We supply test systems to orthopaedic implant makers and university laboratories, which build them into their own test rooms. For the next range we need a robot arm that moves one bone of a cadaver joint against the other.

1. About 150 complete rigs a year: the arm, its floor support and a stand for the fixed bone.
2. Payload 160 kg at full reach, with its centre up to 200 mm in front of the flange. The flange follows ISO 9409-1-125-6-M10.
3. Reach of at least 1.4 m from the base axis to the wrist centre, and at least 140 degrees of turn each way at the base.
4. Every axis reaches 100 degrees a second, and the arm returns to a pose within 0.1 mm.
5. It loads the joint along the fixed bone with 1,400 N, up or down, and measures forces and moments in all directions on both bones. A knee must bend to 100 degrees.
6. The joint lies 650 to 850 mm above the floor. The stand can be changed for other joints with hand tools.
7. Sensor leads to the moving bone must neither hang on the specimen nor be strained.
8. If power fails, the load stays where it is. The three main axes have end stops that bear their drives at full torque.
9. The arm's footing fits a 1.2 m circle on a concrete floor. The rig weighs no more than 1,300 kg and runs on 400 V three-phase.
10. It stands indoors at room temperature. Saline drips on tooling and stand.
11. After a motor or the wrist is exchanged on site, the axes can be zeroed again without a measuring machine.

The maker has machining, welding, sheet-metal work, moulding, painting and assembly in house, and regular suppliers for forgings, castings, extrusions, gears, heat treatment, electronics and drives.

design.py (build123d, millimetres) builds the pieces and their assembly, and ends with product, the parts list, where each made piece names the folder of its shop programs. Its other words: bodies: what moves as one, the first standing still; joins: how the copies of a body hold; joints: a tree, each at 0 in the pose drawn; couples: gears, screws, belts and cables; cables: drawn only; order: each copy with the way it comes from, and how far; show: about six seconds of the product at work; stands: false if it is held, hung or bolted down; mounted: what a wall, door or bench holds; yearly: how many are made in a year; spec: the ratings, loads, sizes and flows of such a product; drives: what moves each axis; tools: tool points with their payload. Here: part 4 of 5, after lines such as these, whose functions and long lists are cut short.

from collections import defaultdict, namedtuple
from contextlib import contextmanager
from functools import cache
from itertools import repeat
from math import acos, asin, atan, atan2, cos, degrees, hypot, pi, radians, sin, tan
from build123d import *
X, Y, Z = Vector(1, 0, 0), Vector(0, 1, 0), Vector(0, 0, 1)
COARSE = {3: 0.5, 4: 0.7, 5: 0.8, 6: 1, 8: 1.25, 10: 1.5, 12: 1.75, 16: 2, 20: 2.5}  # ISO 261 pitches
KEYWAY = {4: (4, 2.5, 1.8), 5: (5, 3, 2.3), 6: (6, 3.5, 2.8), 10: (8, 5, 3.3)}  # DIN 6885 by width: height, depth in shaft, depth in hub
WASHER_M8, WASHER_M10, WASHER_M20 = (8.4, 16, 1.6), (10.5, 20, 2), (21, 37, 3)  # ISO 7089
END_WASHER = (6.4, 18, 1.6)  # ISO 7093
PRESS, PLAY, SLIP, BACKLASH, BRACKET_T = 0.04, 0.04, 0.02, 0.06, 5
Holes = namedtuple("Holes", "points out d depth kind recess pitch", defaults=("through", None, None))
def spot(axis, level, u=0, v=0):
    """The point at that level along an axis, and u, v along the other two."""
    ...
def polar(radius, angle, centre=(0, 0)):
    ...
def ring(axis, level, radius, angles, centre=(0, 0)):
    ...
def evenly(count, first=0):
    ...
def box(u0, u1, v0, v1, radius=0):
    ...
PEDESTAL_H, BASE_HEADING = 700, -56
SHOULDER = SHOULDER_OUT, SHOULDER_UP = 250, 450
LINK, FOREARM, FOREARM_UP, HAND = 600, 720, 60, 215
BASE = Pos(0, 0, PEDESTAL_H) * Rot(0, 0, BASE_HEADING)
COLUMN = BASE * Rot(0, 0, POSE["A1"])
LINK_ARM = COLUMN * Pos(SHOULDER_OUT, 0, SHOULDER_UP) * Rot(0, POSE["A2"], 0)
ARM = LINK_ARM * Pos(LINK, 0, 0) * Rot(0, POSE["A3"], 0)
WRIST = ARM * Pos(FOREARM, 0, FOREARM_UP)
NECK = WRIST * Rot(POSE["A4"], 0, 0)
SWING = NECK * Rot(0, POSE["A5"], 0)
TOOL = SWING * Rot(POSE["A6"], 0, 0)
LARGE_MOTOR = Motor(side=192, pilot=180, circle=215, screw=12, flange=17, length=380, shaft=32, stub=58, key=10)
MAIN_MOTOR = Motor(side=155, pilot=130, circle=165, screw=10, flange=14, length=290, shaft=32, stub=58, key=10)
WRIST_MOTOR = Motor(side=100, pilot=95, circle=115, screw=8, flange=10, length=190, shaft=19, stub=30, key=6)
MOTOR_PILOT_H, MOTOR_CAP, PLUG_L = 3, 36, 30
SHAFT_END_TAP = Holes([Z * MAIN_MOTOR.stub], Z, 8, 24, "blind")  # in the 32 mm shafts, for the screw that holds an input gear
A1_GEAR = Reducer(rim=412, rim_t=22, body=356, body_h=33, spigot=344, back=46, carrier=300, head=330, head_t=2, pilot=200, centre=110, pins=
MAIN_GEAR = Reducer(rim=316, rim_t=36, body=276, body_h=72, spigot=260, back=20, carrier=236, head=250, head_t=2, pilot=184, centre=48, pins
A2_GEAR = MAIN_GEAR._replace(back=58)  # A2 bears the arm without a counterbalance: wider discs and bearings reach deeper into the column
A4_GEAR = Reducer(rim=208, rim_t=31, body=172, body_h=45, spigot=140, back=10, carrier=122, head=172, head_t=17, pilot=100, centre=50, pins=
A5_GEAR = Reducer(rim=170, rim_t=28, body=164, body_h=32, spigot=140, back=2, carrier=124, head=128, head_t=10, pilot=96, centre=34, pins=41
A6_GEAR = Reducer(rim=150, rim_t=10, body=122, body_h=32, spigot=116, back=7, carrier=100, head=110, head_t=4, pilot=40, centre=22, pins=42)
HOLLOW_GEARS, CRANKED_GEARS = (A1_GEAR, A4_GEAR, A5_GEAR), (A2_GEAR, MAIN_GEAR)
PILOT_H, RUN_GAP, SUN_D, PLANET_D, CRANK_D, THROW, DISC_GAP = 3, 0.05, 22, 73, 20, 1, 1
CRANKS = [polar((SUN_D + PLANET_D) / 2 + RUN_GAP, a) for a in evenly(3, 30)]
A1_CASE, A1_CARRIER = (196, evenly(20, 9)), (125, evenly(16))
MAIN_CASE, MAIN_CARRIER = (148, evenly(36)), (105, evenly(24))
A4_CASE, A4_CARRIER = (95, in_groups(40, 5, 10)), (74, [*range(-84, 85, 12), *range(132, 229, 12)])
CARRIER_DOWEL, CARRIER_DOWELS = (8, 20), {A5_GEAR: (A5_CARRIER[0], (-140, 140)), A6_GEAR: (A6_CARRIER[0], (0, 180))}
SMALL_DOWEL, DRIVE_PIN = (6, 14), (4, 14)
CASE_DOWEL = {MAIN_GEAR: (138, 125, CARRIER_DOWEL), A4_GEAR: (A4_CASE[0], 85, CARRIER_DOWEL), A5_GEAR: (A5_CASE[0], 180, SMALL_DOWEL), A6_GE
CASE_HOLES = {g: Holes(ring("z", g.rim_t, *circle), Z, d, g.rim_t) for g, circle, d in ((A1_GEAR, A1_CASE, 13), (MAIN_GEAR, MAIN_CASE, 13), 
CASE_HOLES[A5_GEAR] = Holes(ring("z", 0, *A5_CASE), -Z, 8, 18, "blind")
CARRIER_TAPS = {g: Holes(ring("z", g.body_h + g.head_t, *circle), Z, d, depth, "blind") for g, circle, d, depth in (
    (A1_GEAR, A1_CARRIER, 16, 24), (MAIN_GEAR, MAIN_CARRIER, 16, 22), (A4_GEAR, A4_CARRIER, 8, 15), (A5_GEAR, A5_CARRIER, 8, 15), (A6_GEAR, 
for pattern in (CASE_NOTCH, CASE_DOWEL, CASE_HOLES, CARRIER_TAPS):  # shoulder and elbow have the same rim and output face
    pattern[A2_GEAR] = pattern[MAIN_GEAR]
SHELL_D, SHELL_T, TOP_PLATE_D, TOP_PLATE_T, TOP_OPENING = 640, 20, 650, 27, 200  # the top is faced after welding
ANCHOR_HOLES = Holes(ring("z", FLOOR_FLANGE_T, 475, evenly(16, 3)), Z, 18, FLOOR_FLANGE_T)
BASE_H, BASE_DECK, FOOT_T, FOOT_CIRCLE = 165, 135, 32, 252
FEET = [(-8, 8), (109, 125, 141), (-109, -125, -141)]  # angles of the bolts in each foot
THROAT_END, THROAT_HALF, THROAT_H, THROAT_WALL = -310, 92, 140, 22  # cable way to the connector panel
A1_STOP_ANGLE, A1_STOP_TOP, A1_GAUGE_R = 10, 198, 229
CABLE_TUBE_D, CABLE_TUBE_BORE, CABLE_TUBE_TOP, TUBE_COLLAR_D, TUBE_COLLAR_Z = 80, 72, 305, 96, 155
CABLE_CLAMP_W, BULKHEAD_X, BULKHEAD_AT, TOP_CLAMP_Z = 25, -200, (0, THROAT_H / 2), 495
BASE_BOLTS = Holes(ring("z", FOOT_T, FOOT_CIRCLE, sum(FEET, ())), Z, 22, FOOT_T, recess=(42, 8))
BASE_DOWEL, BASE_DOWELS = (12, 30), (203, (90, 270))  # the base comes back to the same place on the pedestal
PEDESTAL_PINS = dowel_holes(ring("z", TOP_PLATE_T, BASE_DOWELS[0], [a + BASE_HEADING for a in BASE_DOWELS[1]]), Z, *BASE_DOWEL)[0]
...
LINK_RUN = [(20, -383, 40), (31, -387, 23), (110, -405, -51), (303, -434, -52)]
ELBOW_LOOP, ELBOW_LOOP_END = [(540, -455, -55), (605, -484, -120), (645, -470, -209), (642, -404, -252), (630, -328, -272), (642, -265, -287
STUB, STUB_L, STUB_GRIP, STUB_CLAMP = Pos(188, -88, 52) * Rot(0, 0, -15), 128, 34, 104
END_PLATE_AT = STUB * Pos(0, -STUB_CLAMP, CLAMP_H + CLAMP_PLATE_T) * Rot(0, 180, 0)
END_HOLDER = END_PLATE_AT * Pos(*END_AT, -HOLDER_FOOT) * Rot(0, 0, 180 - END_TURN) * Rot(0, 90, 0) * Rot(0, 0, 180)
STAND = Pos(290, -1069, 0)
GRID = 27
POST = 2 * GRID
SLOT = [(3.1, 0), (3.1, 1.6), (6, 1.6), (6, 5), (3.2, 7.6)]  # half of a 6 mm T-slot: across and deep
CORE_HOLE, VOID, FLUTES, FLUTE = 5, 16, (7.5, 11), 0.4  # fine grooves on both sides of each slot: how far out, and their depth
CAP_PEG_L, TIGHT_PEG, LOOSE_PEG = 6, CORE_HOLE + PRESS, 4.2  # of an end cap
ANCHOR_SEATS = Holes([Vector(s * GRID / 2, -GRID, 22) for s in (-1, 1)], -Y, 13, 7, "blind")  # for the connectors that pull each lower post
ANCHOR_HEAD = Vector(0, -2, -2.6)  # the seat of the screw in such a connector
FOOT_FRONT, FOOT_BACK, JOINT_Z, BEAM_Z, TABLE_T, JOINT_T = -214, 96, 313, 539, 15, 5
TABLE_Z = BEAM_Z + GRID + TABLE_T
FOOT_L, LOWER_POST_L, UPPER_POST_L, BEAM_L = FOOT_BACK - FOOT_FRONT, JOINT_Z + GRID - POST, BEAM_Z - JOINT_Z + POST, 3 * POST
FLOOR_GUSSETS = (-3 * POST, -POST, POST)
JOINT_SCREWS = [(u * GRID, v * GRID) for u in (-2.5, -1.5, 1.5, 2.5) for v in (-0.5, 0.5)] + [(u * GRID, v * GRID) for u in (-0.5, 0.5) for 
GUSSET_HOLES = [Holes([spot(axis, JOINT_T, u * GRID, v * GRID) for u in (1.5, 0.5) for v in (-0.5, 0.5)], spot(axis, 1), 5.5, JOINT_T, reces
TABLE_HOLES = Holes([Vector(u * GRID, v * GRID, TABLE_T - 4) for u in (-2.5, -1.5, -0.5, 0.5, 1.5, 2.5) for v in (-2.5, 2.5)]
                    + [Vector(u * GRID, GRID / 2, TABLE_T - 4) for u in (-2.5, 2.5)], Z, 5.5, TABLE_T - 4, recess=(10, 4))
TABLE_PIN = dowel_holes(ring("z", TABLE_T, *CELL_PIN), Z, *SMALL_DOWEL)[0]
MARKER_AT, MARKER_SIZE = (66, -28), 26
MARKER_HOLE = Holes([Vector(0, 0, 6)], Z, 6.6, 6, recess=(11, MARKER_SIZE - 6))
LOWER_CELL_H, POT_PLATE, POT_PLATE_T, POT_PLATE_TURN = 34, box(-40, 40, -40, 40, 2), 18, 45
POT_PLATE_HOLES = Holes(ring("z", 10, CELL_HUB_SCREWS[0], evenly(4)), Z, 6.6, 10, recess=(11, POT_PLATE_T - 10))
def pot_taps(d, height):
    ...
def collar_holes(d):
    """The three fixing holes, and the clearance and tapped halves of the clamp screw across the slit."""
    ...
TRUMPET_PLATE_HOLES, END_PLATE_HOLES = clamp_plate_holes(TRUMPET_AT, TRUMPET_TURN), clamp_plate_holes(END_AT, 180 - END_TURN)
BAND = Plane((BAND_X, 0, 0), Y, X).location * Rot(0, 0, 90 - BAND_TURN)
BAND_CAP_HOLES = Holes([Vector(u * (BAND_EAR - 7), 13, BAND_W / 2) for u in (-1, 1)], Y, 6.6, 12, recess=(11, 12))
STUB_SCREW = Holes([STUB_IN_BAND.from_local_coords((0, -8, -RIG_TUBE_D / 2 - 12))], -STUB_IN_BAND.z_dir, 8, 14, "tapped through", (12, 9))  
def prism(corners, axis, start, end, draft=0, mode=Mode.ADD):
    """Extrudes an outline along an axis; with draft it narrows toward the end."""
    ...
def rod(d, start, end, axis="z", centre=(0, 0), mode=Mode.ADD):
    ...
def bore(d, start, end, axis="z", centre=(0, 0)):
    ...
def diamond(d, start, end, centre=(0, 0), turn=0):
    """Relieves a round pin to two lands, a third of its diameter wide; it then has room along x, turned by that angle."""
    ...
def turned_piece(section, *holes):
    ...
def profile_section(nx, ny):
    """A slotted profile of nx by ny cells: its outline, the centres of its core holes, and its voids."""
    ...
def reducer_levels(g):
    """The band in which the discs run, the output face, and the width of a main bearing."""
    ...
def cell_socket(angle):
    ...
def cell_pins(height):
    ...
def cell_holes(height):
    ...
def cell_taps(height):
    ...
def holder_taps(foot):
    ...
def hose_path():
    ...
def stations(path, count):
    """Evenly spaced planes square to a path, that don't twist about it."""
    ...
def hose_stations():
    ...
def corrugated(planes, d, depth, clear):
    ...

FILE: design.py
@cache
def conduit_path():
    a, b = ((LINK_HOLDER * Pos(0, 0, s * 0.7 * HOLDER_W)).position for s in (-1, 1))
    with BuildLine() as path:
        Spline(*LINK_RUN, a, tangents=((Vector(LINK_RUN[1]) - LINK_RUN[0]).normalized(), X))
        Line(a, b)
        Spline(b, *ELBOW_LOOP, tangents=(X, ELBOW_LOOP_END), tangent_scalars=(1, 1))
    return path.wire()


def make_conduit():
    """The stretch that the link arm carries, smooth inside, simplified; its free ends are among the cables."""
    return corrugated(stations(conduit_path(), 2 * round(conduit_path().length / CONDUIT_PITCH)), CONDUIT_D, CONDUIT_RIB, CONDUIT_BORE)


def make_return_spring():
    """The coil as it lies round the arch of the hose, pressed between spring seat and trumpet."""
    planes, per_turn = stations(hose_path()[1], 8 * SPRING_COILS), 8
    planes = planes[:1] * 4 + planes + planes[-1:] * 4
    ends = lambda k: SPRING_WIRE / 2 * (1 - 2 * k / (len(planes) - 1)) * 1.15
    with BuildPart() as spring:
        with BuildLine():
            coil = Spline(*[p.from_local_coords((*polar(SPRING_D / 2, 360 * k / per_turn), ends(k))) for k, p in enumerate(planes)])
        with BuildSketch(Plane(coil @ 0, z_dir=coil % 0)):
            Circle(SPRING_WIRE / 2)
        sweep(path=Wire([coil.edge().trim(k / SPRING_COILS, (k + 1) / SPRING_COILS) for k in range(SPRING_COILS)]), is_frenet=True, clean=False)
    return spring.part


def make_spring_seat():
    half = SPRING_SEAT_W / 2
    return turned_piece([(HOSE_D / 2, -half), (41, -half), (47, -8, 12), (47, half), (HOSE_D / 2, half)])


@cache
def make_end_cap():
    """A round peg and a diamond peg across from it grip the profile; the other two only lead it in."""
    cores = profile_section(2, 2)[1]
    with BuildPart() as cap:
        prism(box(-GRID + 0.2, GRID - 0.2, -GRID + 0.2, GRID - 0.2, 2), "z", 0, 3)
        for centre, d in zip(cores, (TIGHT_PEG, LOOSE_PEG, LOOSE_PEG, TIGHT_PEG)):
            rod(d, -CAP_PEG_L, 0, centre=centre)
            bore(10, 2.5, 3, centre=centre)
        diamond(CORE_HOLE, -CAP_PEG_L, 0, cores[-1], 45)
    return cap.part


# ---------------------------------------------------------------- putting it together

# The screws of the arm are class 12.9 and come coated with a locking and sealing compound; in the heat-treated aluminium castings they get the torque of class 8.8.
# What goes tight onto a shaft that already runs in its bearings is shrunk on, gears at 170 C and bearings at 100 C, so that no bearing takes a force.
# Motors and covers, which come off in service, sit on O-rings; the flanges of reducers and gear housing get a film of liquid sealant, which isn't drawn
PLACES, BODIES, JOINS, ORDER = defaultdict(list), defaultdict(list), [], []
benches = [ORDER]
FLIP = Rot(180, 0, 0)
MOTOR_PARTS = ("case", "stator", "brake", "resolver")


def numbers(vector):
    return [round(v, 6) for v in vector]


def seat(axis, level, centre=(0, 0), spin=0, way=1):
    """The place of a piece whose z lies along an axis, or against it."""
    return Plane(spot(axis, level, *centre), spot(axis, 0, *polar(1, spin)), spot(axis, way)).location


def mouths(holes, lift=0):
    return [Plane(p + holes.out * lift, z_dir=holes.out).location for p in holes.points]


def join(kind, copies, others):
    JOINS.extend([a, b, kind] for a in copies for b in others)
    return copies


class Body(namedtuple("Body", "name frame")):
    """What moves as one, seen in a frame: it takes copies of pieces and notes the way that each comes in."""

    def at(self, place):
        return Body(self.name, self.frame * place)

    def turning(self, name):
        return Body(name, self.frame)

    def point(self, *p):
        return numbers((self.frame * Pos(*p)).position)

    def way(self, direction):
        return numbers((self.frame * Pos(direction)).position - self.frame.position)

    def add(self, piece, *places):
        first = len(PLACES[piece]) + 1
        PLACES[piece] += [self.frame * place for place in places or [Pos()]]
        copies = [f"{piece}-{k}" for k in range(first, len(PLACES[piece]) + 1)]
        BODIES[self.name] += copies
        return copies

    def put(self, copies, way=Z, travel=60):
        benches[-1].append({"put": copies, "from": self.way(way), "travel": travel} if benches[-1] else {"put": copies})
        return copies

    def lead(self, copies, *moves):
        benches[-1].append({"put": copies, "path": [self.way(move) for move in moves]})
        return copies

    def fit(self, piece, *places, way=Z, travel=60):
        return self.put(self.add(piece, *places), way, travel)

    def screw(self, piece, holes, lift=0, travel=60):
        return self.fit(piece, *mouths(holes, lift), way=holes.out, travel=travel)


@contextmanager
def aside(name):
    """Steps inside are done on a bench; it gives the group, to be put like a copy."""
    benches.append([])
    yield ["@" + name]
    steps = benches.pop()
    ORDER.append({"group": name, "steps": steps})


def motor(name, body, rotor, spin=0):
    """The copies of one servomotor, rotor last."""
    m = MOTORS[name]
    copies = [c for part in MOTOR_PARTS for c in body.add(f"{name} {part}")]
    copies += body.add(f"{name} bearing", Pos(0, 0, -2) * FLIP, Pos(0, 0, MOTOR_CAP - m.length + 2))
    return copies + body.turning(rotor).add(f"{name} rotor", Rot(0, 0, spin))


def reducer(name, case, carrier):
    """The copies of one reducer, without its input."""
    g = REDUCERS[name]
    low, high, face, b = reducer_levels(g)
    copies = case.add(f"{name} case") + case.add(f"{name} bearing", Pos(0, 0, low - b), Pos(0, 0, high)) + case.add(f"{name} seal", Pos(0, 0, g.body_h))
    copies += carrier.add(f"{name} carrier") + carrier.add(f"{name} disc", Pos(0, 0, low), Pos(0, 0, (low + high + DISC_GAP) / 2))
    return copies + (carrier.add(f"{name} crank", *map(Pos, CRANKS)) if g in CRANKED_GEARS else [])


def bearing(size, housing, shaft):
    """Outer and inner ring of one ball bearing."""
    return housing.add(f"Bearing {size} outer ring") + housing.turning(shaft).add(f"Bearing {size} inner ring")


def key(shaft, seated):
    place = Plane((seated.shaft / 2 - KEYWAY[seated.width][1], 0, seated.z), Z, X).location
    shaft.lead(shaft.add(f"Key {seated.width}x{seated.length}", place), X * 8, Z * (40 if seated.z > 0 else -120))


def diamond_pins(body, size, holes, owner, centre=Vector()):
    """Pins that only clock a joint: they are relieved toward the spigot or dowel that centres it, so that their distance from it may stray"""
    places = [Plane(p + holes.out * (1 - holes.depth), holes.out.cross(centre - p).cross(holes.out), holes.out).location for p in holes.points]
    join("press", body.fit(f"Diamond pin {size[0]}x{size[1]}", *places, way=holes.out), owner)


def dowels(body, size, holes, owner, piece=None):
    """A round dowel and a diamond pin place a joint that has no spigot."""
    first, second = holes.points
    join("press", body.screw(piece or f"Dowel {size[0]}x{size[1]}", holes._replace(points=[first]), 1 - holes.depth), owner)
    diamond_pins(body, size, holes._replace(points=[second]), owner, first)


def case_dowel(body, g, hole, casting, centre=Vector()):
    diamond_pins(body, CASE_DOWEL[g][2], hole, casting, centre)


def plugged_cell(cell, piece, height, sockets):
    """A load cell with the dowels for what it carries, and the plugs of its leads."""
    diamond_pins(cell, SMALL_DOWEL, cell_pins(height), cell.fit(piece))
    for d, angle in sockets:
        cell.at(cell_socket(angle).location).fit(f"Lead plug M{d}", travel=20)


def clamp_base(clamp, piece, plate_t):
    """The tapped half of a tube clamp, screwed to a plate on its -z side."""
    copy = clamp.fit("Clamp base", Rot(0, 180, 0))
    clamp.at(Rot(0, 180, 0)).screw(piece, CLAMP_TAPS, plate_t, 30)
    return copy


def clamp_cap(clamp, half, tube):
    join("clamp", half + clamp.fit("Clamp cap"), tube)
    clamp.screw("Bright screw M6x30", CLAMP_HOLES)


def holder_screws(holder, foot, grip):
    holder.screw("Screw M6x16", holder_taps(foot), grip, 24)


def earth_points(*names):
    for lug in (lug for name in names for lug in LUGS[name]):
        lug.fit("Earth lock washer", Pos(0, 0, -LOCK_WASHER[2]))
        lug.fit("Earth lug")
        lug.fit("Earth screw M6x8", Pos(0, 0, LUG_T))


def potted(body, end, size, turn, bone, place):
    """A collar on its plate, and the pot that it clamps, with a bone end potted in it."""
    collar, (fixing, slit, _) = body.at(Rot(0, 0, turn)), collar_holes(size[0])
    ring = collar.fit(f"{end} collar")
    collar.screw("Screw M4x20", fixing, travel=30)
    with aside(f"potted {bone.lower()}") as group:
        pot = body.fit(f"{end} pot")
        join("glue", body.fit(bone, place, travel=80), pot)  # the potting compound is drawn as part of the bone
        for tap in pot_taps(*size):
            body.screw("Bright screw M5x10", tap, 10 - POT_WALL - 0.2)
    body.put(group)
    collar.screw("Screw M5x20", slit, travel=24)
    join("clamp", ring, pot)


MOTORS = {"Large motor": LARGE_MOTOR, "Main motor": MAIN_MOTOR, "Wrist motor": WRIST_MOTOR}
REDUCERS = {"A1 reducer": A1_GEAR, "A2 reducer": A2_GEAR, "Main reducer": MAIN_GEAR, "A4 reducer": A4_GEAR, "A5 reducer": A5_GEAR, "A6 reducer": A6_GEAR}
floor, base, stand = Body("base", Pos()), Body("base", BASE), Body("base", STAND)
column, link, arm, forearm = Body("column", COLUMN), Body("link arm", LINK_ARM), Body("arm", ARM), Body("arm", WRIST)
neck, swing, tool = Body("wrist body", NECK), Body("swing housing", SWING), Body("flange", TOOL)
panel = base.at(seat("x", THROAT_END - PANEL.t))

board = panel.at(Pos(*BOARD_CENTRE, -BOARD_LIFT) * Rot(0, 180, 0))
LUGS = {name: [body.at(Plane(point + taps.out * LOCK_WASHER[2], way, taps.out).location) for point, way in zip(taps.points, ways)] for name, body, taps, ways in (
    ("panel", panel, EARTH_TAPS, repeat(Y)), ("panel bond", panel, PANEL_BOND_TAP, [X]), ("base", base, BASE_EARTH_TAPS, repeat(Y)),
    ("pedestal", floor.at(Pos(0, 0, PEDESTAL_H - TOP_PLATE_T)), PEDESTAL_EARTH_TAP, [Vector(polar(-1, BASE_HEADING))]),
    ("column", column, COLUMN_EARTH_TAP, [Vector(polar(-1, A1_MOTOR_ANGLE))]), ("column bond", column, COLUMN_BOND_TAP, [-Y]), ("link", link, LINK_EARTH_TAP, [-X]), ("arm", arm, ARM_EARTH_TAP, [Z]))}
MOTOR_SEATS = {"A1": column.at(seat("z", A1_MOTOR_FACE, A1_MOTOR_AT, A1_MOTOR_ANGLE + 180, -1)), "A2": column.at(seat("y", A2_MOTOR_FACE, SHOULDER, A2_MOTOR_SPIN, -1)),
               "A3": arm.at(seat("y", A3_MOTOR_FACE, way=-1)), **{axis: forearm.at(seat("x", WRIST_BACK, at)) for axis, at in DRIVE_AT.items()}}
column_bracket = column.at(Pos(*BRACKET_PAD, A1_MOTOR_FACE))
hose_plate = column.at(Pos(*HOSE_PAD, A1_MOTOR_FACE))
hose_clip, mast_clip = hose_plate.at(HOSE_CLIP), column.at(seat("z", TOP_CLAMP_Z, spin=180))
lower_grip, upper_grip = base.at(seat("x", BULKHEAD_X, BULKHEAD_AT)), column.at(seat("z", TOP_CLAMP_Z - CABLE_CLAMP_W / 2, spin=90))
column_holder, arm_holder, end_holder = column_bracket.at(COLUMN_HOLDER), arm.at(ARM_HOLDER), tool.at(END_HOLDER)


def set_up_pedestal():
    flange = floor.fit("Floor flange")
    shell = join("weld", floor.fit("Pedestal shell"), flange)
    top = floor.at(Pos(0, 0, PEDESTAL_H - TOP_PLATE_T))
    dowels(top, BASE_DOWEL, PEDESTAL_PINS, join("weld", top.fit("Pedestal top"), shell))
    # The studs are glued into the concrete, which is left out, and their nuts clamp the flange
    join("glue", floor.screw("Floor anchor", ANCHOR_HOLES), flange)


def build_axis_1():
    with aside("base with cable tube") as foot:
        casting = base.fit("Base")
        tube = join("press", base.fit("Cable tube"), casting)
        join("press", lower_grip.fit("Cable clamp", way=-Z, travel=160), casting)
        base.screw("Oil plug M18", BASE_DRAIN)
        earth_points("base")
    with aside("welded stop") as stop:
        plate = column.fit("Ring stop", Pos(0, 0, RING_Z - A1_GEAR.rim_t - RING_STOP_T))
        end = column.at(Rot(0, 0, A1_STOP_ANGLE) * seat("y", 0, STOP_BAR_AT, 180))
        bar = join("weld", end.fit("Stop bar", way=-X), plate)
        for side in (Pos(), FLIP):
            join("press", end.at(side).fit("Bar buffer", Pos(0, 0, STOP_BAR_HALF)), bar)
    with aside("turret") as turret:
        casting, gear = column.fit("Column"), Pos(0, 0, RING_Z) * FLIP
        case, holes = column.at(gear), CASE_HOLES[A1_GEAR]
        case.put(reducer("A1 reducer", case, base.at(gear)) + case.turning("A1 centre gear").add("A1 centre gear"), travel=120)
        long = ring("z", A1_GEAR.rim_t, A1_CASE[0], [-a for a in RING_STOP_ANGLES])
        case.screw("Painted screw M12x40", holes._replace(points=[p for p in holes.points if p not in long]))
        case.put(stop)
        case.screw("Painted screw M12x55", holes._replace(points=long), RING_STOP_T)
        base.put(foot, -Z, 200)
        base.screw("Painted screw M16x50", BASE_CARRIER_HOLES, travel=200)
        join("press", column.fit("A1 seal", Pos(0, 0, DECK_Z) * FLIP), casting)
        for mouth in (Pos(0, 0, CABLE_TUBE_TOP), Pos(0, 0, BASE_DECK) * FLIP):
            join("press", base.at(mouth).fit("Cable grommet"), tube)
    base.put(turret, travel=100)
    for angles in FEET:
        bolts, outward = BASE_BOLTS._replace(points=ring("z", FOOT_T, FOOT_CIRCLE, angles)), Vector(polar(400, sum(angles) / len(angles)))
        base.lead(base.add("Washer M20", *mouths(bolts)), Z * 20, outward)
        base.lead(base.add("Base bolt", *mouths(bolts, WASHER_M20[2])), Z * 70, outward)
    with aside("A1 motor") as drive:
        at, spin = MOTOR_SEATS["A1"], 180 / A1_PINION_TEETH
        at.put(motor("Main motor", at, "A1 rotor", spin))
        hub = at.turning("A1 rotor").at(Pos(0, 0, MAIN_MOTOR.stub - A1_PINION_SEAT) * Rot(0, 0, spin))
        for piece, level in (("A1 pinion", 0), ("Pinion retainer", A1_PINION_W), ("Sunk screw M8x20", A1_PINION_W + RETAINER_T)):
            hub.fit(piece, Pos(0, 0, level))
    column.fit("O-ring 130x2", seat("z", A1_MOTOR_FACE, A1_MOTOR_AT))
    column.put(drive, travel=320)
    column.screw("Screw M10x30", A1_MOTOR_TAPS, MAIN_MOTOR.flange, 320)


def fit_cable_mast():
    with aside("cable mast") as mast:
        column.fit("Cable mast", Pos(*MAST_PAD, A1_MOTOR_FACE))
        clip = mast_clip.fit("Hose clip", way=-X)
        holder_screws(mast_clip, HOLDER_FOOT, BRACKET_T)
        join("press", upper_grip.fit("Cable clamp"), clip)
    column.put(mast, travel=320)
    column.screw("Bright screw M8x16", MAST_TAPS, BRACKET_T, 220)


def fit_stop(body, piece, seats, pins, side=Pos()):
    """A stop gets its buffers, slides into the neck of the reducer's case, and is pinned to the rim."""
    with aside(f"{piece.lower()} {len(PLACES[piece]) + 1}") as group:
        block = body.at(side).fit(piece)
        for hole in seats:
            join("press", body.at(side).screw("Buffer", hole), block)
    body.put(group, Vector(polar(1, sum(pins) / len(pins))))
    join("press", body.fit("Stop pin", *[Rot(0, 0, a) * Pos(MAIN_CASE[0], 0, STOP_T) * Rot(0, 0, 90) for a in pins], travel=100), block)


def geared_motor(axis, name, case, spin, screw):
    """A motor with its reducer's input gear keyed and screwed on, as a group: they go in and out together."""
    with aside(f"{axis} motor") as group:
        at, shaft = MOTOR_SEATS[axis], case.turning(f"{axis} rotor")
        at.put(motor(name, at, shaft.name))
        shaft.fit(f"{axis} reducer input", Rot(0, 0, spin))
        shaft.fit(screw, Pos(0, 0, reducer_levels(MAIN_GEAR)[2] - 2), travel=200)
    return group


def case_screws(case, angles, under_stops, pinned=()):
    taken = [a % 360 for a in (*under_stops, *pinned)]
    for piece, chosen, lift in (("Painted screw M12x55", [a for a in angles if a not in taken], 0), ("Painted screw M12x80", under_stops, STOP_T)):
        case.screw(piece, CASE_HOLES[MAIN_GEAR]._replace(points=ring("z", MAIN_GEAR.rim_t, MAIN_CASE[0], chosen)), lift, 100)


def build_axis_2():
    case = column.at(seat("y", A2_SEAT, SHOULDER, A2_FIRST_SCREW, -1))
    case_dowel(column, A2_GEAR, A2_CASE_PIN, ["Column-1"], spot("y", 0, *SHOULDER))
    case.put(reducer("A2 reducer", case, link.at(seat("y", A2_SEAT, way=-1))), travel=120)
    stops = [(angle - A2_FIRST_SCREW, way) for angle, way in zip(A2_STOPS, (1, -1))]
    for (angle, way), side in zip(stops, (Pos(), Pos(0, 0, STOP_T) * FLIP)):
        fit_stop(case.at(Pos(0, 0, MAIN_GEAR.rim_t) * Rot(0, 0, angle)), "Shoulder stop", [SHOULDER_BUFFER_SEAT], [way * a for a in SHOULDER_STOP_PINS], side)
    case_screws(case, MAIN_CASE[1], *([angle + way * a for angle, way in stops for a in angles] for angles in (SHOULDER_STOP_ANGLES, SHOULDER_STOP_PINS)))
    column.fit("O-ring 180x1.5", seat("y", A2_MOTOR_FACE, SHOULDER), way=Y)
    column.put(geared_motor("A2", "Large motor", case, A2_MOTOR_SPIN - A2_FIRST_SCREW, "Screw M8x180"), Y, 260)
    column.screw("Screw M12x35", A2_MOTOR_TAPS, LARGE_MOTOR.flange, LARGE_MOTOR.length + 30)
    link.fit("Link arm", way=-Y)
    link.screw("Painted screw M16x50", LINK_HOLES[0], travel=200)
    for piece, hole in (("Oil plug M18", COLUMN_PLUG), ("Oil plug M18", TOWER_PLUG), ("Oil plug M18", TOWER_DRAIN), ("Gauge cartridge", A1_GAUGE)):
        column.screw(piece, hole, travel=50)


def build_axis_3():
    with aside("arm with reducer") as elbow:
        case_dowel(arm, MAIN_GEAR, A3_CASE_PIN, arm.fit("Arm housing"))
        case = arm.at(seat("y", A3_SEAT, spin=A3_STOP, way=-1))
        case.put(reducer("Main reducer", case, link.at(seat("y", A3_SEAT, (LINK, 0), way=-1))))
        fit_stop(case.at(Pos(0, 0, MAIN_GEAR.rim_t)), "Elbow stop", ELBOW_BUFFER_SEATS, ELBOW_STOP_PINS)
        case_screws(case, MAIN_CASE[1][::2], ELBOW_STOP_ANGLES)
        arm.screw("Oil plug M18", ARM_PLUG)
    arm.put(elbow, Y)
    link.screw("Painted screw M16x50", LINK_HOLES[1], travel=200)
    for (x, y), gauge in zip(HUB_FACES.items(), LINK_GAUGES):
        link.screw("Gauge cartridge", gauge, travel=160)
        cover = link.at(seat("y", y - COVER_SEAT_H, (x, 0), way=-1))
        cover.fit("O-ring 130x2", travel=160)
        cover.fit("Hub cover", travel=160)
        cover.screw("Painted screw M6x16", HUB_COVER_HOLES, travel=160)
    arm.fit("O-ring 130x2", seat("y", A3_MOTOR_FACE), way=Y, travel=320)
    arm.put(geared_motor("A3", "Main motor", case, -A3_STOP, "Screw M8x90"), Y, 420)
    arm.screw("Screw M10x25", A3_MOTOR_TAPS, MAIN_MOTOR.flange, 320)


def drive_spin(axis):
    return DRIVE_ANGLE[axis] + 180 + 180 / PINION_TEETH


def build_forearm():
    flange = forearm.fit("Motor flange")
    dowels(forearm, WRIST_DOWEL, MOTOR_FLANGE_PINS, flange)
    dowels(forearm, SEAM_DOWEL, SEAM_PINS, flange)
    for axis, at in DRIVE_AT.items():
        seats, rotor = forearm.at(seat("x", 0, at)), forearm.turning(f"{axis} rotor").at(seat("x", 0, at, drive_spin(axis)))
        join("press", seats.fit("Drive seal", Pos(0, 0, DRIVE_SEAL_X)), flange)
        with aside(f"{axis} drive shaft") as cartridge:
            shaft = rotor.fit(f"{axis} drive shaft")
            join("press", seats.put(bearing(6206, seats.at(Pos(0, 0, DRIVE_GROOVE.end)), rotor.name), -Z, 100)[1:], shaft)
            join("snap", rotor.fit("Shaft circlip", Pos(0, 0, DRIVE_GROOVE.end) * FLIP, way=-Z, travel=80), shaft)
        seats.put(cartridge, travel=100)
        join("press", seats.put(bearing("6206-2RS", seats.at(Pos(0, 0, DRIVE_START)), rotor.name), -Z)[1:], shaft)
    case_dowel(forearm, A4_GEAR, A4_CASE_PIN, forearm.fit("Gear housing", way=X, travel=100))
    forearm.screw("Screw M10x100", HOUSING_HOLES, travel=150)
    for plug in HOUSING_PLUGS:
        forearm.screw("Oil plug M18", plug)


def fit_wheel(axis, body, seated, hub):
    key(body, seated)
    join("press", body.fit(f"{axis} wheel", Pos(0, 0, WHEEL_X[axis]), way=-Z, travel=110), hub)


def build_axis_4():
    a4_input, tube, shaft = (forearm.turning(name).at(seat("x", 0)) for name in ("A4 input", "A5 tube", "A6 shaft"))
    cross = swing.turning("cross shaft").at(seat("y", 0, spin=CROSS_SPIN, way=-1))
    with aside("cross shaft") as cross_group:
        cross_shaft = cross.fit("Cross shaft")
        join("press", cross.fit("A6 centre mitre", FLIP, way=-Z), cross_shaft)
        cross.fit("Mitre shim", Pos(0, 0, -CROSS_BEARING_Y), way=-Z)
        join("press", neck.put(bearing(6001, neck.at(seat("y", CROSS_BEARING_Y)), cross.name), Y)[1:], cross_shaft)
    with aside("inner shaft") as inner_group:
        inner_shaft = shaft.fit("A6 shaft")
        join("press", shaft.fit("A6 centre mitre", FLIP), inner_shaft)
        shaft.fit("Thrust bearing", Pos(0, 0, TUBE_FRONT), way=-Z, travel=340)
    with aside("tube and inner shaft") as shafts:
        a5_tube = tube.fit("A5 tube")
        inner = tube.put(bearing(6206, tube.turning(neck.name).at(Pos(0, 0, TUBE_SHOULDER)), tube.name))[1:]
        join("press", inner + tube.fit("A5 bevel pinion", FLIP) + tube.fit("Tube seal", Pos(0, 0, TUBE_SEAL_X)), a5_tube)
        join("press", tube.fit("Needle bearing HK1512", Pos(0, 0, TUBE_SEAL_X + TUBE_SEAL[2])), a5_tube)
        tube.put(inner_group, travel=340)
    with aside("wrist body") as wrist:
        diamond_pins(neck, CARRIER_DOWEL, KNUCKLE_PINS, neck.fit("Wrist body"))
        neck.put(cross_group, -Y, 120)
        neck.put(shafts, -X, 160)
        neck.fit("Spacer shim", seat("x", SPACER_END), way=-X, travel=300)
        neck.fit("Bearing spacer", seat("x", 0), way=-X, travel=300)
        case, sleeve = forearm.at(seat("x", A4_SEAT)), a4_input.add("A4 reducer input", Pos(0, 0, A4_SEAT))
        with aside("A4 reducer") as gear:
            case.put(reducer("A4 reducer", case, neck.at(seat("x", A4_SEAT))) + sleeve)
            fit_wheel("A4", a4_input, A4_KEY, sleeve)  # an anvil backs the input through the carrier's bore, which is still empty
            join("press", a4_input.fit("Needle bearing HK3020", Pos(0, 0, A4_SEAT + A4_GEAR.body_h - HK3020[2])), sleeve)
            join("press", neck.fit("Drive seal", seat("x", SPACER_START, way=-1), way=X), ["A4 reducer carrier-1"])
        case.put(gear, -Z, 220)
        for k in range(0, len(NECK_HOLES.points), 3):
            neck.lead(neck.add("Painted screw M8x30", *mouths(NECK_HOLES)[k:k + 3]), X * 40, spot("x", 0, *polar(150, A4_CARRIER[1][k + 1])))
        neck.screw("Gauge cartridge", A4_GAUGE)
        fit_wheel("A5", tube, TUBE_KEY, a5_tube)
        shaft.fit("Thrust bearing", Pos(0, 0, WHEEL_STOP["A6"] + SHIM_PACK[2]), way=-Z, travel=110)
        shaft.fit("Shim pack", Pos(0, 0, WHEEL_STOP["A6"]), way=-Z, travel=110)
        fit_wheel("A6", shaft, SHAFT_KEY, inner_shaft)
        join("press", forearm.put(bearing(6000, forearm.at(seat("x", WRIST_SEAM - B6000[2])), shaft.name), -X)[1:], inner_shaft)
    forearm.put(wrist, X, 140)
    case.screw("Painted screw M8x50", CASE_HOLES[A4_GEAR], travel=100)
    return cross_shaft


def fit_side_gear(body, shaft):
    join("press", body.fit("Side gear", Pos(0, 0, -SIDE_GEAR_Y)), shaft)
    body.at(Pos(0, 0, SIDE_GEAR_END) * Rot(0, 0, -CROSS_SPIN)).fit("Gear clip", way=-X, travel=20)


def build_axes_5_and_6(cross_shaft):
    cross, side = (swing.turning(name).at(seat("y", 0, at, CROSS_SPIN, -1)) for name, at in (("cross shaft", (0, 0)), ("side shaft", SIDE_SHAFT_AT)))
    with aside("A5 reducer") as gear:
        case, carrier, bevel = swing.at(seat("y", A5_SEAT)), neck.at(seat("y", A5_SEAT)), neck.turning("A5 input").at(seat("y", 0, spin=-A5_INPUT_SPIN))
        sleeve = bevel.add("A5 reducer input", Pos(0, 0, A5_SEAT))
        case.put(reducer("A5 reducer", case, carrier) + sleeve)
        join("press", bevel.fit("A5 bevel gear", FLIP), sleeve)
    swing.put(gear, -Y, 100)
    neck.screw("Painted screw M8x40", KNUCKLE_HOLES, travel=100)
    for piece, hole in (("Gauge cartridge", A5_GAUGE), ("Oil plug M10", NECK_PLUG), ("Oil plug M10", KNUCKLE_PLUG)):
        neck.screw(piece, hole)
    join("press", cross.put(bearing("6002-2RS", cross.turning(swing.name).at(Pos(0, 0, CROSS_COLLAR)), cross.name))[1:], cross_shaft)
    key(cross, SIDE_KEY)
    with aside("side shaft") as cartridge:
        shaft = side.fit("Side shaft")
        for level, way in ((SIDE_COLLAR[1], Z), (-NEAR_BEARING_Y, -Z)):
            join("press", side.put(bearing("6005-2RS", side.turning(swing.name).at(Pos(0, 0, level)), side.name), way)[1:], shaft)
        key(side, SIDE_KEY)
        fit_side_gear(side, shaft)
    post = swing.at(seat("y", GEAR_FLOOR, (SIDE_STEP, 0), -CROSS_SPIN * SIDE_TEETH / IDLER_TEETH, -1))
    with aside("idler") as idler:
        wheel = post.turning("idler").at(Pos(0, 0, IDLER_SHIM[2]))
        teeth = wheel.fit("Idler")
        join("press", wheel.put(bearing("6005-2RS", wheel, swing.name), -Z)[:1], teeth)
    with aside("swing housing") as geared:
        housing = swing.fit("Swing housing")
        case_dowel(swing, A5_GEAR, A5_CASE_PIN, housing)
        case_dowel(swing, A6_GEAR, A6_CASE_PIN, housing)
        swing.put(cartridge, Y, 200)
        join("snap", swing.fit("Bore circlip", seat("y", NEAR_BEARING_Y, SIDE_SHAFT_AT), way=Y, travel=140), housing)
        side.fit("Shim pack", Pos(0, 0, MITRE_BACK), way=-Z, travel=120)
        join("press", side.fit("Mitre gear", way=-Z, travel=120), shaft)
        end = side.at(Pos(0, 0, MITRE_FACE) * FLIP)
        end.fit("End washer", travel=120)
        end.fit("Screw M6x16", Pos(0, 0, END_WASHER[2]), travel=120)
        join("press", swing.fit("Sealing cap", seat("y", SEALING_CAP_Y, SIDE_SHAFT_AT), way=Y), housing)
        post.fit("Idler shim")
        swing.lead(idler, X * -IDLER_SLIDE, Y * -40)
        join("press", post.fit("Idler stud"), housing)
        swing.fit("Wave washer", seat("y", BEARING_LIP - WAVE_WASHER[2]), way=Y)
    swing.put(geared, -Y, 200)
    swing.screw("Screw M8x30", A5_CASE_HOLES)
    fit_side_gear(cross, cross_shaft)
    cover = swing.at(seat("y", COVER_Y, way=-1))
    cover.fit("O-ring 180x1.5")
    cover.fit("Wrist cover")
    cover.screw("Painted screw M5x12", WRIST_COVER_HOLES)
    cover.screw("Oil plug M10", COVER_PLUG)
    for hole in (SWING_PLUG, NOSE_PLUG):
        swing.screw("Oil plug M18", hole)
    with aside("A6 reducer") as gear:
        case, carrier, mitre = swing.at(seat("x", A6_SEAT)), tool.at(seat("x", A6_SEAT)), swing.turning("A6 input").at(seat("x", 0, spin=180 / MITRE.teeth - CROSS_SPIN))
        sleeve = mitre.add("A6 reducer input", Pos(0, 0, A6_SEAT))
        case.put(reducer("A6 reducer", case, carrier) + sleeve)
        join("press", mitre.fit("Mitre gear", Pos(0, 0, SIDE_SHAFT_AT[0]), way=-Z), sleeve)
    case.put(gear)
    case.screw("Painted screw M6x20", CASE_HOLES[A6_GEAR])

def build_wrist():
    """The wrist is built, filled and run on a bench; its motors go on last, so that the pinions turn freely while the wheels pass them."""
    with aside("wrist") as wrist:
        build_forearm()
        build_axes_5_and_6(build_axis_4())
        for axis, taps in zip(DRIVE_AT, WRIST_MOTOR_TAPS):
            forearm.put(motor("Wrist motor", MOTOR_SEATS[axis], f"{axis} rotor", drive_spin(axis)), -X, 240)
            forearm.screw("Screw M8x25", taps, WRIST_MOTOR.flange, 220)
    forearm.put(wrist, X, 210)
    for piece, lift in (("Washer M10", 0), ("Painted screw M10x50", WASHER_M10[2])):
        for place, (y, z) in zip(mouths(MOTOR_FLANGE_HOLES, lift), WRIST_SCREWS):
            forearm.lead(forearm.add(piece, place), X * 100, Vector(0, y, z))


def fit_tooling():
    axis = tool.at(seat("x", 0))
    with aside("tool flange") as pinned:
        flange = axis.fit("Tool flange")
        diamond_pins(axis, CARRIER_DOWEL, FLANGE_DOWELS, flange)
        diamond_pins(axis, SEAM_DOWEL, FLANGE_PIN, flange)
    axis.put(pinned)
    axis.screw("Screw M8x16", FLANGE_HOLES)
    join("press", axis.fit("Flange cap", Pos(0, 0, HAND - 6)), flange)
    with aside("adapter") as pinned:
        dowels(axis, DRIVE_PIN, ADAPTER_PINS, axis.fit("Adapter"), "Drive pin")
    axis.put(pinned)
    axis.screw("Screw M10x16", ADAPTER_HOLES)
    with aside("wrist cylinder") as pinned:
        diamond_pins(axis, SMALL_DOWEL, CYLINDER_CELL_PIN, axis.fit("Wrist cylinder"))
    axis.put(pinned)
    axis.fit("Retaining ring", travel=80)
    axis.screw("Bright screw M5x16", RING_HOLES)
    cell = axis.at(Pos(0, 0, CYLINDER_END))
    plugged_cell(cell, "Wrist load cell", CELL_END - CYLINDER_END, CELL_SOCKETS)
    cell.screw("Bright screw M5x40", cell_holes(CELL_END - CYLINDER_END))
    hub = axis.fit("Tool hub")
    axis.screw("Screw M6x20", HUB_HOLES)
    join("press", axis.screw("Marker cap", BUTTON_SEAT), hub)
    dowels(axis, SMALL_DOWEL, HUB_PINS, hub)
    tool.fit("Angle bracket", way=X)
    tool.screw("Screw M8x16", ANGLE_HOLES)
    roof = Pos(POT_X, 0, ANGLE_TOP + ANGLE_T)
    potted(tool.at(roof), "Upper", UPPER_POT, UPPER_COLLAR_TURN, "Femur", roof.inverse())


def fit_panel():
    with aside("earthed panel") as plate:
        sheet = panel.fit("Connector panel")
        join("press", panel.fit("Panel grommet", Pos(RESOLVER_WAY) * FLIP, way=-Z), sheet)
        earth_points("panel", "panel bond")
    earth_points("pedestal", "column", "column bond", "link", "arm")
    panel.put(plate, -Z)
    base.screw("Screw M6x16", PANEL_TAPS, PANEL.t)
    panel.fit("Motor socket", Pos(MOTOR_SOCKET) * FLIP, way=-Z)
    panel.screw("Screw M4x8", PANEL_SOCKET_TAPS, 4)
    panel.screw("Board spacer", PANEL_BOARD_TAPS)
    board.fit("Resolver board")
    panel.screw("Screw M3x6", PANEL_BOARD_TAPS, BOARD_LIFT + BOARD_T)
    with aside("resolver box") as lid:
        cover = panel.at(Pos(BOX_CENTRE) * FLIP)
        cover.fit("Resolver box")
        cover.fit("Data socket", Pos(*DATA_SOCKET, BOX_DEPTH))
        cover.fit("Socket nut", Pos(*DATA_SOCKET, BOX_DEPTH - BOX_WALL) * FLIP, way=-Z, travel=80)
    cover.put(lid)
    cover.screw("Screw M4x12", BOX_HOLES, travel=80)


def fit_conduit():
    for body, plate, piece, holder, taps in ((column, column_bracket, "Column bracket", column_holder, BRACKET_TAPS),
                                             (arm, arm.at(seat("y", SIDE_BOSS_Y, way=-1)), "Clamp bracket", arm_holder, SIDE_BOSS_TAPS._replace(points=SIDE_BOSS_TAPS.points[::2])),
                                             (link, link.at(LINK_PLATE_AT), "Link plate", link.at(LINK_HOLDER), LINK_PAD_TAPS)):
        with aside(piece.lower()) as group:
            plate.fit(piece)
            holder.put(holder.add("Conduit clamp") + link.add("Conduit") if body is link else holder.add("Conduit holder"), -X)
            holder_screws(holder, CONDUIT_HOLDER_FOOT, BRACKET_T)
        plate.put(group, travel=300)
        body.screw("Bright screw M8x16", taps, BRACKET_T, 120)
    arm_holder.fit("Harness clip", Pos(0, 0, HARNESS_CLIP_AT) * Rot(0, 0, 100), travel=300)
    for band in (arm.add("Cable tie", Plane(TIE_AT, Vector(TIE_WAY).cross(-Z), TIE_WAY).location),
                 join("tie", link.add("Conduit strap", conduit_path().location_at(STRAP_AT / conduit_path().length)), ["Conduit-1"])):
        ORDER.append({"put": band, "in_place": "tied"})


def fit_hose_package():
    """The hose bends, and slides through the trumpet against its spring as the wrist turns: it needs 60 mm more to park, and the spring gives 400."""
    pad, foot_clamp, top_clamp = arm.at(Pos(0, 0, PAD_Z)), arm.at(Pos(RIG_X, RIG_CLAMP_Y, RIG_Z)), arm.at(TRUMPET_PLATE_AT * Pos(0, 0, CLAMP_PLATE_T + CLAMP_H))
    with aside("outrigger") as outrigger:
        arm.fit("Outrigger plate", Pos(0, 0, RIG_PAD_Z))
        half = clamp_base(foot_clamp, "Screw M6x12", RIG_T)
        tube = arm.fit("Outrigger tube")
        clamp_cap(foot_clamp, half, tube)
    arm.put(outrigger)
    with aside("hose package") as package:
        rear, trumpet = arm.at(REAR_HOLDER), arm.at(TRUMPET)
        arm.put(arm.add("Hose") + arm.add("Return spring") + rear.add("Spring seat", Pos(0, 0, SPRING_SEAT_AT)) + rear.add("Hose holder") + trumpet.add("Trumpet") + trumpet.add("Trumpet holder")
                + trumpet.add("Holder latch", Rot(0, 0, LATCH_ANGLE)))
        for back in WEAR_RINGS_AT:
            halves = [arm.at(hose_stations()[-2 * round(back / RIB_PITCH)].location * Rot(0, 0, WEAR_RING_TURN + a)) for a in (0, 180)]
            for shell in halves:
                shell.fit("Wear ring half", way=Y)
            for shell in halves:
                shell.screw("Screw M4x12", WEAR_RING_HOLE)
        pad.fit("Guard plate", way=-Y)
        holder_screws(rear, HOLDER_FOOT, BRACKET_T)
        with aside("trumpet plate") as carrier:
            arm.at(TRUMPET_PLATE_AT).fit("Trumpet plate")
            half = clamp_base(top_clamp, "Screw M6x16", CLAMP_PLATE_T)
        trumpet.put(carrier, X)
        holder_screws(trumpet, HOLDER_FOOT, TRUMPET_PLATE_HOLES[1].depth)
    arm.lead(package, Z * 10, Y * 400)
    for taps, thickness in ((RIG_TAPS, RIG_T), (GUARD_TAPS, BRACKET_T)):
        arm.screw("Washer M8", taps, thickness)
        arm.screw("Bright screw M8x16", taps, thickness + WASHER_M8[2])
    clamp_cap(top_clamp, half, tube)
    with aside("hose clip") as clip:
        hose_plate.fit("Hose plate")
        hose_clip.fit("Hose clip", way=-X)
        holder_screws(hose_clip, HOLDER_FOOT, BRACKET_T)
    column.lead(clip, Z * 3, Y * 320)
    column.screw("Bright screw M8x16", HOSE_PAD_TAPS, BRACKET_T, 120)


def fit_hose_end():
    band, cap, clamp = tool.at(BAND), tool.at(BAND * Rot(0, 0, 180)), tool.at(END_PLATE_AT * Pos(0, 0, CLAMP_PLATE_T + CLAMP_H))
    with aside("hose end") as end:
        tool.at(END_PLATE_AT).fit("End plate")
        half = clamp_base(clamp, "Screw M6x16", CLAMP_PLATE_T)
        end_holder.put(end_holder.add("Hose end piece") + end_holder.add("End holder") + end_holder.add("Cable star"), -X)
        join("press", end_holder.fit("Star insert"), ["Cable star-1"])
        holder_screws(end_holder, HOLDER_FOOT, END_PLATE_HOLES[1].depth)
        stub = tool.at(STUB).fit("Stub tube", way=-Z)
        clamp_cap(clamp, half, stub)
        lug = tool.at(STUB).put(band.add("Flange band"), Y)
        band.screw("Set screw", STUB_SCREW, 12 - STUB_SCREW.depth)
    band.put(end, Y, 200)
    join("clamp", lug + cap.fit("Band cap", way=Y, travel=100), ["Tool flange-1"])
    cap.screw("Screw M6x25", BAND_CAP_HOLES)


def build_stand():
    sides = [Rot(0, 0, a) for a in evenly(4)]
    plates = [side * seat("y", -1.5 * POST, (0, JOINT_Z), way=-1) for side in sides]
    # Each gusset: its place, and the way that the slots run under its y leg and its x leg
    gussets = [(Plane((s * 2.5 * POST, y, 0), X * s, -Y * s).location, Y, None) for s in (1, -1) for y in FLOOR_GUSSETS]
    gussets += [(Plane((s * 1.5 * POST, v * POST, POST), X * s, -Y * s).location, Z, Y) for s in (1, -1) for v in (1, -1)]
    gussets += [(Plane((s * GRID, v * POST, BEAM_Z), X * s, Y * s).location, Z, X) for s in (1, -1) for v in (1, -1)]
    table = Pos(0, 0, TABLE_Z - TABLE_T)
    rows = [(at, Holes([Vector(*p, JOINT_T) for p in JOINT_SCREWS], Z, 5.5, JOINT_T), Z) for at in plates]
    rows += [(at, holes._replace(points=holes.points[:2]), slot) for at, *slots in gussets for holes, slot in zip(GUSSET_HOLES, slots) if slot]

    def nuts(way):
        places = [Plane((at * mouth).position, slot, Plane(at * mouth).z_dir).location for at, holes, slot in rows + [(table, TABLE_HOLES, X)] if slot == way
                  for mouth in mouths(holes, -holes.depth - SLOT[1][1])]
        stand.fit("Slot nut", *places, way=way, travel=320)

    feet = stand.fit("Stand foot", *[seat("y", FOOT_FRONT, (s * 1.5 * POST, GRID)) for s in (1, -1)])
    nuts(Y)
    posts = []
    for y in (POST, -POST):
        for corner in (Pos(x, y, POST) for x in (POST, -POST)):
            post = stand.fit("Lower post", corner)
            for anchor in (stand.at(corner * Plane(p, X, -Y).location) for p in ANCHOR_SEATS.points):
                with aside(f"anchor {len(PLACES['Post connector']) + 1}") as group:
                    anchor.fit("Post connector")
                    screw = anchor.at(Plane(ANCHOR_HEAD, Z, Y).location)
                    screw.fit("Bright screw M4x25")
                    screw.fit("Slot nut M4", Pos(0, 0, -ANCHOR_SEATS.points[0].Z - ANCHOR_HEAD.Y - SLOT[1][1]), way=-Z)
                anchor.put(group, travel=260)
            posts.append((*post, corner * Pos(0, 0, LOWER_POST_L)))
    stand.fit("Upper post", *[side * Pos(POST, 0, JOINT_Z - POST) for side in sides], travel=100)
    nuts(Z)
    ends = [(foot, seat("y", y, (s * u * POST, GRID), way=way)) for foot, s in zip(feet, (1, -1)) for u in (1, 2) for y, way in ((FOOT_FRONT, -1), (FOOT_BACK, 1))]
    for bar, at in ends + posts:
        join("press", stand.at(at).fit("End cap", travel=20), [bar])
    for v in (-1, 1, 0):
        stand.fit("Stand beam", seat("x", -BEAM_L / 2, (v * POST, BEAM_Z + GRID / 2)), way=X, travel=200)
    nuts(X)
    for at in plates:
        stand.at(at).fit("Joining plate")
    for at, *slots in gussets:
        stand.at(at).fit("Gusset", way=X)
    for at, holes, slot in rows:
        stand.at(at).screw("Button screw M5x10", holes)
    top = stand.at(table)
    diamond_pins(top, SMALL_DOWEL, TABLE_PIN, top.fit("Table plate"))
    top.screw("Button screw M5x16", TABLE_HOLES)
    marker, cell = top.at(Pos(*MARKER_AT, TABLE_T)), top.at(Pos(0, 0, TABLE_T))
    marker.fit("Marker block")
    marker.screw("Screw M6x16", MARKER_HOLE)
    plugged_cell(cell, "Stand load cell", LOWER_CELL_H, STAND_SOCKETS)
    cell.screw("Bright screw M5x40", cell_holes(LOWER_CELL_H)._replace(points=cell_holes(LOWER_CELL_H).points[::2]))
    plate = cell.at(Pos(0, 0, LOWER_CELL_H) * Rot(0, 0, POT_PLATE_TURN))
    plate.fit("Pot plate")
    plate.screw("Screw M6x20", POT_PLATE_HOLES)
    potted(plate.at(Pos(0, 0, POT_PLATE_T)), "Lower", LOWER_POT, LOWER_COLLAR_TURN, "Tibia", Rot(0, 0, -POT_PLATE_TURN))


set_up_pedestal()
build_axis_1()
build_axis_2()
build_axis_3()
build_wrist()
fit_panel()
fit_cable_mast()
fit_tooling()
fit_conduit()
fit_hose_end()
fit_hose_package()
with aside("specimen stand") as rig:
    build_stand()
floor.lead(rig, Vector(tool.way(X)) * -76, Vector(-84, 125, 0), Vector(-500, 26, 0))

# ---------------------------------------------------------------- parts list

ORANGE, BLACK, PEDESTAL_GREY, BOX_GREY = "#f4510f paint", "black paint", "#4a443e paint", "#a9a996 paint"
IRON, STEEL, GEAR_STEEL, SHAFT_STEEL, STAINLESS = "ductile iron", "mild steel S235", "case-hardening steel 16MnCr5", "alloy steel 42CrMo4", "stainless steel 303"
ALUMINIUM, CAST_ALUMINIUM, PROFILE = "aluminium 6061-T6", "aluminium A356", "aluminium 6063-T6"  # the foundry delivers A356 in temper T6
MADE = {
    (STEEL, PEDESTAL_GREY): ("Floor flange", "Pedestal shell", "Pedestal top"),
    (IRON, BLACK): ("Base",),
    (IRON, ORANGE): ("Column", "Link arm", "Arm housing", "Wrist body", "Swing housing"),
    (CAST_ALUMINIUM, ORANGE): ("Motor flange", "Gear housing"),
    (ALUMINIUM, ORANGE): ("Hub cover", "Wrist cover"),
    ("structural steel S355", ORANGE): ("Shoulder stop", "Elbow stop", "Ring stop", "Stop bar"),
    (STEEL, BLACK): ("Connector panel", "Column bracket", "Link plate", "Clamp bracket", "Guard plate", "Hose plate", "Cable mast"),
    (STEEL, "zinc steel"): ("Cable tube", "Outrigger plate", "Outrigger tube", "Stub tube"),
    (STEEL, "steel"): ("Bearing spacer",),
    (GEAR_STEEL, "steel"): ("A1 pinion", "A4 drive shaft", "A5 drive shaft", "A6 drive shaft", "A4 wheel", "A5 wheel", "A6 wheel", "Side gear", "Idler", "A5 tube", "A6 shaft"),
    (SHAFT_STEEL, "steel"): ("Cross shaft", "Side shaft", "Idler stud", "Pinion retainer"),
    (SHAFT_STEEL, "blackened steel"): ("Tool flange",),
    (CAST_ALUMINIUM, BOX_GREY): ("Resolver box",),
    (ALUMINIUM, "black anodised aluminium"): ("Adapter", "Retaining ring", "Marker block"),
    (STAINLESS, "stainless steel"): ("Wrist cylinder", "Tool hub"),
    (ALUMINIUM, "aluminium"): ("Angle bracket", "Upper pot", "Lower pot", "Upper collar", "Lower collar", "Clamp base", "Clamp cap", "Trumpet plate", "End plate", "Flange band", "Band cap",
                               "Joining plate", "Table plate", "Pot plate"),
    (PROFILE, "aluminium"): ("Stand foot", "Lower post", "Upper post", "Stand beam", "Gusset"),
    ("acetal (POM)", "white plastic"): ("Buffer",),
    ("acetal (POM)", "#f4510f plastic"): ("Bar buffer",),
    ("PA12", "#d9a27c plastic"): ("Femur", "Tibia"),
    ("FR4", "green plastic"): ("Resolver board",),
}
pieces = {name: {"folder": name.lower().replace(" ", "_"), "material": material, "finish": finish} for (material, finish), names in MADE.items() for name in names}


def thread(male, d, start, end, pitch=None):
    return {"male": male, "d": d, "pitch": pitch or COARSE[d], "from": numbers(start), "to": numbers(end)}


def tapped(holes):
    return [thread(False, holes.d, p, p - holes.out * holes.depth) for p in holes.points]


def buy(name, sold_as, grams, material="steel", finish=None, threads=()):
    pieces[name] = {"bought": sold_as, "material": material, "finish": finish or material, "grams": round(grams, 1), **({"threads": list(threads)} if threads else {})}


for name in PLACES:
    kind, _, size = name.rpartition(" ")
    for screw, standard, finish in (("Screw", "ISO4762", "blackened steel"), ("Painted screw", "ISO4762", ORANGE), ("Bright screw", "ISO4762", "zinc steel"), ("Sunk screw", "ISO10642", "blackened steel"),
                                    ("Button screw", "ISO7380", "blackened steel"), ("Earth screw", "ISO4762", "zinc steel"), ("Washer", "ISO7089", "zinc steel"), ("Dowel", "ISO2338", "steel")):
        if kind == screw:
            pieces[name] = {"bought": f"{standard} {size}", "finish": finish}
for name, standard in (("Base bolt", "ISO4017 M20x60"), ("Set screw", "ISO4026 M8x10"), ("Drive pin", "ISO2338 4x14"), ("Socket nut", "ISO4035 M16x1.5")):
    pieces[name] = {"bought": standard}
for part in ("outer ring", "inner ring"):
    for size, sizes, grams in ((6206, B6206, 200), ("6206-2RS", B6206, 200), (6000, B6000, 19), (6001, B6001, 22), ("6002-2RS", B6002, 30), ("6005-2RS", B6005, 80)):
        buy(f"Bearing {size} {part}", f"deep-groove ball bearing {size} C3, " + " x ".join(map(str, sizes)), grams / 2)

for name, rating, brake, kg in (("Large motor", "8.2 kW 34 A 48 N m", "brake of 43 N m", 39), ("Main motor", "4.4 kW 16 A 22 N m", "brake", 24), ("Wrist motor", "2.2 kW 5.7 A 8 N m", "brake", 8)):
    for part, share, material, finish in (("case", 0.24, "aluminium", BLACK), ("stator", 0.39, "steel", "copper"), ("rotor", 0.23, "steel", None), ("brake", 0.11, "steel", "blackened steel"),
                                          ("resolver", 0.02, "steel", None), ("bearing", 0.005, "steel", None)):
        buy(f"{name} {part}", f"AC servomotor 400 V {rating} at stall, to 4500 rpm, with 24 V holding {brake} and resolver", 1000 * kg * share, material, finish,
            tapped(SHAFT_END_TAP) if part == "rotor" and name != "Wrist motor" else ())

# Reducer makers build such units to the robot maker's sizes. What it is sold as; grams of case, carrier, disc, bearing and seal
REDUCER_TYPES = {"A1 reducer": ("hollow cycloidal reducer 50:1, 4900 N m", 20300, 23700, 6600, 360, 3),
                 "A2 reducer": ("cycloidal reducer 201:1, 7000 N m", 15600, 23100, 7100, 470, 3), "Main reducer": ("cycloidal reducer 201:1, 4900 N m", 13300, 16400, 4900, 330, 3),
                 "A4 reducer": ("hollow cycloidal reducer 59:1, 1000 N m", 6300, 5200, 780, 100, 2), "A5 reducer": ("hollow cycloidal reducer 41:1, 900 N m", 2400, 2800, 500, 60, 2),
                 "A6 reducer": ("cycloidal reducer 41:1, 500 N m", 1300, 1700, 370, 60, 2)}
for name, (sold_as, *grams) in REDUCER_TYPES.items():
    g = REDUCERS[name]
    buy(f"{name} case", sold_as, grams[0], finish=ORANGE, threads=tapped(CASE_HOLES[g]) if g is A5_GEAR else ())
    buy(f"{name} carrier", sold_as, grams[1], finish=ORANGE, threads=tapped(CARRIER_TAPS[g]))
    buy(f"{name} disc", sold_as, grams[2])
    buy(f"{name} bearing", sold_as, grams[3])
    buy(f"{name} seal", sold_as, grams[4], "rubber FKM", "black rubber")
for name, unit, grams in (("A1 centre gear", "A1", 10400), ("A2 reducer input", "A2", 1750), ("A2 reducer crank", "A2", 840), ("A3 reducer input", "Main", 600), ("Main reducer crank", "Main", 570),
                          ("A4 reducer input", "A4", 830), ("A5 reducer input", "A5", 240), ("A6 reducer input", "A6", 140)):
    buy(name, REDUCER_TYPES[f"{unit} reducer"][0], grams)

buy("A5 bevel pinion", "hardened bevel pinion, module 2, 26 teeth, lapped with its gear", 100)
buy("A5 bevel gear", "hardened bevel gear, module 2, 39 teeth, lapped with its pinion", 190)
buy("A6 centre mitre", "hardened mitre gear, module 2, 22 teeth, lapped in pairs", 70)
buy("Mitre gear", "hardened mitre gear, module 2, 22 teeth, bore 15, lapped in pairs", 70)
buy("Needle bearing HK1512", "drawn cup needle bearing HK1512", 11)
buy("Needle bearing HK3020", "drawn cup needle bearing HK3020", 40)
for seated, grams in ((A4_KEY, 3), (TUBE_KEY, 2), (SIDE_KEY, 2)):
    buy(f"Key {seated.width}x{seated.length}", f"parallel key DIN6885 A {seated.width} x {KEYWAY[seated.width][0]} x {seated.length}, steel C45", grams)
for (d, length), grams in ((DRIVE_PIN, 1.2), (SMALL_DOWEL, 2.7), (CARRIER_DOWEL, 7), (SEAM_DOWEL, 11), (WRIST_DOWEL, 23)):
    buy(f"Diamond pin {d}x{length}", f"hardened diamond locating pin {d} x {length}, shank m6, head g6", grams)
buy("Stop pin", "heavy slotted spring pin ISO8752 13 x 50", 31, "spring steel", ORANGE)
buy("Wave washer", "wave spring washer for a 32 mm bearing seat, 31.6 x 26.4 x 0.4, 3 high when free, 50 N at 1.6", 0.7, "spring steel", "steel")
buy("Shim pack", "pack of shim rings 15 x 28, chosen in steps of 0.025 to set end play or backlash", 3)
buy("End washer", "large washer ISO7093 6.4 x 18 x 1.6, 300 HV", 2.8)
buy("Thrust bearing", "needle thrust bearing AXK1528 between two washers AS1528, 15 x 28 x 4", 11)
buy("Tube seal", "sealing ring G 15 x 21 x 3, FKM", 1, "rubber FKM", "black rubber")
buy("Shaft circlip", "circlip DIN471 30 x 1.5", 3.3, "spring steel")
buy("Bore circlip", "circlip DIN472 47 x 1.75", 6.7, "spring steel")
pieces["Gear clip"] = {"bought": "DIN6799 10"}
buy("Cable tie", "cable tie 200 x 4.8", 1, "PA6", "black plastic")
buy("Conduit strap", "cable strap 250 x 20", 8, "PA6", "black plastic")
buy("Harness clip", "worm-drive clip DIN3017 32-50 x 9", 20, "stainless steel")
for name in ("Shaft circlip", "Bore circlip", "Wave washer", "Cable tie", "Conduit strap"):
    pieces[name]["flexible"] = True
buy("Idler shim", "shim ring DIN988 25 x 35 x 1", 3.7)
buy("A1 seal", "radial shaft seal DIN3760 80 x 100 x 10, FKM", 45, "rubber FKM", "black rubber")
buy("Drive seal", "radial shaft seal DIN3760 30 x 47 x 7, FKM", 12, "rubber FKM", "black rubber")
buy("Cable grommet", "rubber grommet for a 72 mm tube", 12, "rubber NBR", "black rubber")
buy("Cable clamp", "slit rubber strain-relief insert for a 72 mm hole, 16 cables", 95, "rubber NBR", "black rubber")
buy("Earth lug", "crimp ring lug DIN46234 6-10, tinned", 2, "copper", "nickel")
buy("Earth lock washer", "serrated lock washer DIN6798 A 6.4", 0.3, finish="zinc steel")
buy("Panel grommet", "rubber grommet for a 44 mm hole", 5, "rubber NBR", "black rubber")
buy("Mitre shim", "pack of shims DIN988 12 x 18, chosen to set the backlash", 3)
buy("Spacer shim", "pack of shims DIN988 50 x 62, chosen in steps of 0.05 to set the end play", 8)
for name, grams in (("O-ring 130x2", 2.4), ("O-ring 180x1.5", 1.8)):
    buy(name, f"{name} ISO 3601, FKM", grams, "rubber FKM", "black rubber")
buy("Sealing cap", "gearbox end cover 52 x 10, NBR on steel", 25, "rubber NBR", ORANGE)
buy("Flange cap", "gearbox end cover 40 x 7, NBR on steel", 12, "rubber NBR", "black rubber")
buy("Oil plug M18", "magnetic screw plug DIN908 M18x1.5 with captive FKM seal", 32, finish=ORANGE, threads=[thread(True, 18, Z * 0, Z * -12, 1.5)])
buy("Oil plug M10", "screw plug DIN908 M10x1 with captive FKM seal", 7, finish=ORANGE, threads=[thread(True, 10, Z * 0, Z * -8, 1)])
buy("Gauge cartridge", "zeroing gauge cartridge M8x1 with sprung feeler pin and cap", 14, finish="zinc steel", threads=[thread(True, 8, Z * 0, Z * -10, 1)])
buy("Post connector", "anchor fastener for slot 6", 5, "zinc")
buy("Slot nut M4", "hammer nut for profile 20, slot 6, M4, steel", 1, finish="zinc steel", threads=[thread(False, 4, Z * 1.3, Z * -3.1)])
buy("Floor anchor", "resin-bonded anchor 16 with filling washer and nut", 140, finish="zinc steel")
buy("Slot nut", "hammer nut for profile 20, slot 6, M5, steel", 1, finish="zinc steel", threads=[thread(False, 5, Z * 1.3, Z * -3.1)])
buy("End cap", "end cap for profile 54 x 54", 10, "PA6", "#16245e plastic")
buy("Board spacer", "brass board spacer M3, 10 high", 2, "brass", threads=[thread(True, 3, Z * 0, Z * -SPACER_STUD), thread(False, 3, Z * BOARD_LIFT, Z * 2)])
buy("Motor socket", "heavy-duty keyed panel connector size 24B, 690 V, with earth: two modules of 2 contacts of 70 A, two of 3 of 40 A and 4 of 10 A, two of 8 of 16 A", 420, "aluminium", "grey paint")
buy("Data socket", "keyed circular panel connector M16, 12 poles, 30 V 2 A", 30, "brass", "nickel", [thread(True, 16, Z * 0, Z * -14, 1.5)])
buy("Marker cap", "push-in protective cap 8 for the marker socket", 1, "PP", "#b01820 plastic")
for name, height, sockets, grams in (("Wrist load cell", CELL_END - CYLINDER_END, CELL_SOCKETS, 1500), ("Stand load cell", LOWER_CELL_H, STAND_SOCKETS, 1800)):
    buy(name, f"six-axis load cell 108 x {height}, dual range to 3200 N and 200 N m, 24 V", grams, "stainless steel",
        threads=tapped(cell_taps(height)) + [thread(True, d, cell_socket(a).origin, cell_socket(a).offset(SOCKET_L).origin, 1) for d, a in sockets])
for d, poles, grams in ((12, 8, 22), (8, 4, 8)):
    buy(f"Lead plug M{d}", f"keyed circular cable connector M{d}x1, IEC 61076-2, {poles} poles, 30 V 2 A", grams, "brass", "nickel", [thread(False, d, Z * 2, Z * SOCKET_L, 1)])
HOSE_SET, HOSE_END = f"hose package size 70 with return spring ({SPRING_FREE} free), trumpet and holders", "ball-joint hose end size 70 with holder and cable star"
CONDUIT_SET = "corrugated polyamide conduit size 56 with its middle clamp"
buy("Hose", HOSE_SET, 1500, "PA12", "black plastic")
buy("Return spring", HOSE_SET, 700, "spring steel", "steel")

buy("Holder latch", HOSE_SET, 15, "stainless steel")
buy("Wear ring half", "half shell of a hose protector size 70, with brass M4 insert", 70, "PA6", "black plastic", tapped(WEAR_RING_NUT))
buy("Cable star", HOSE_END, 210, "aluminium")
buy("Star insert", "slit rubber strain-relief insert for a 44 mm hole, 2 cables", 42, "rubber NBR", "black rubber")
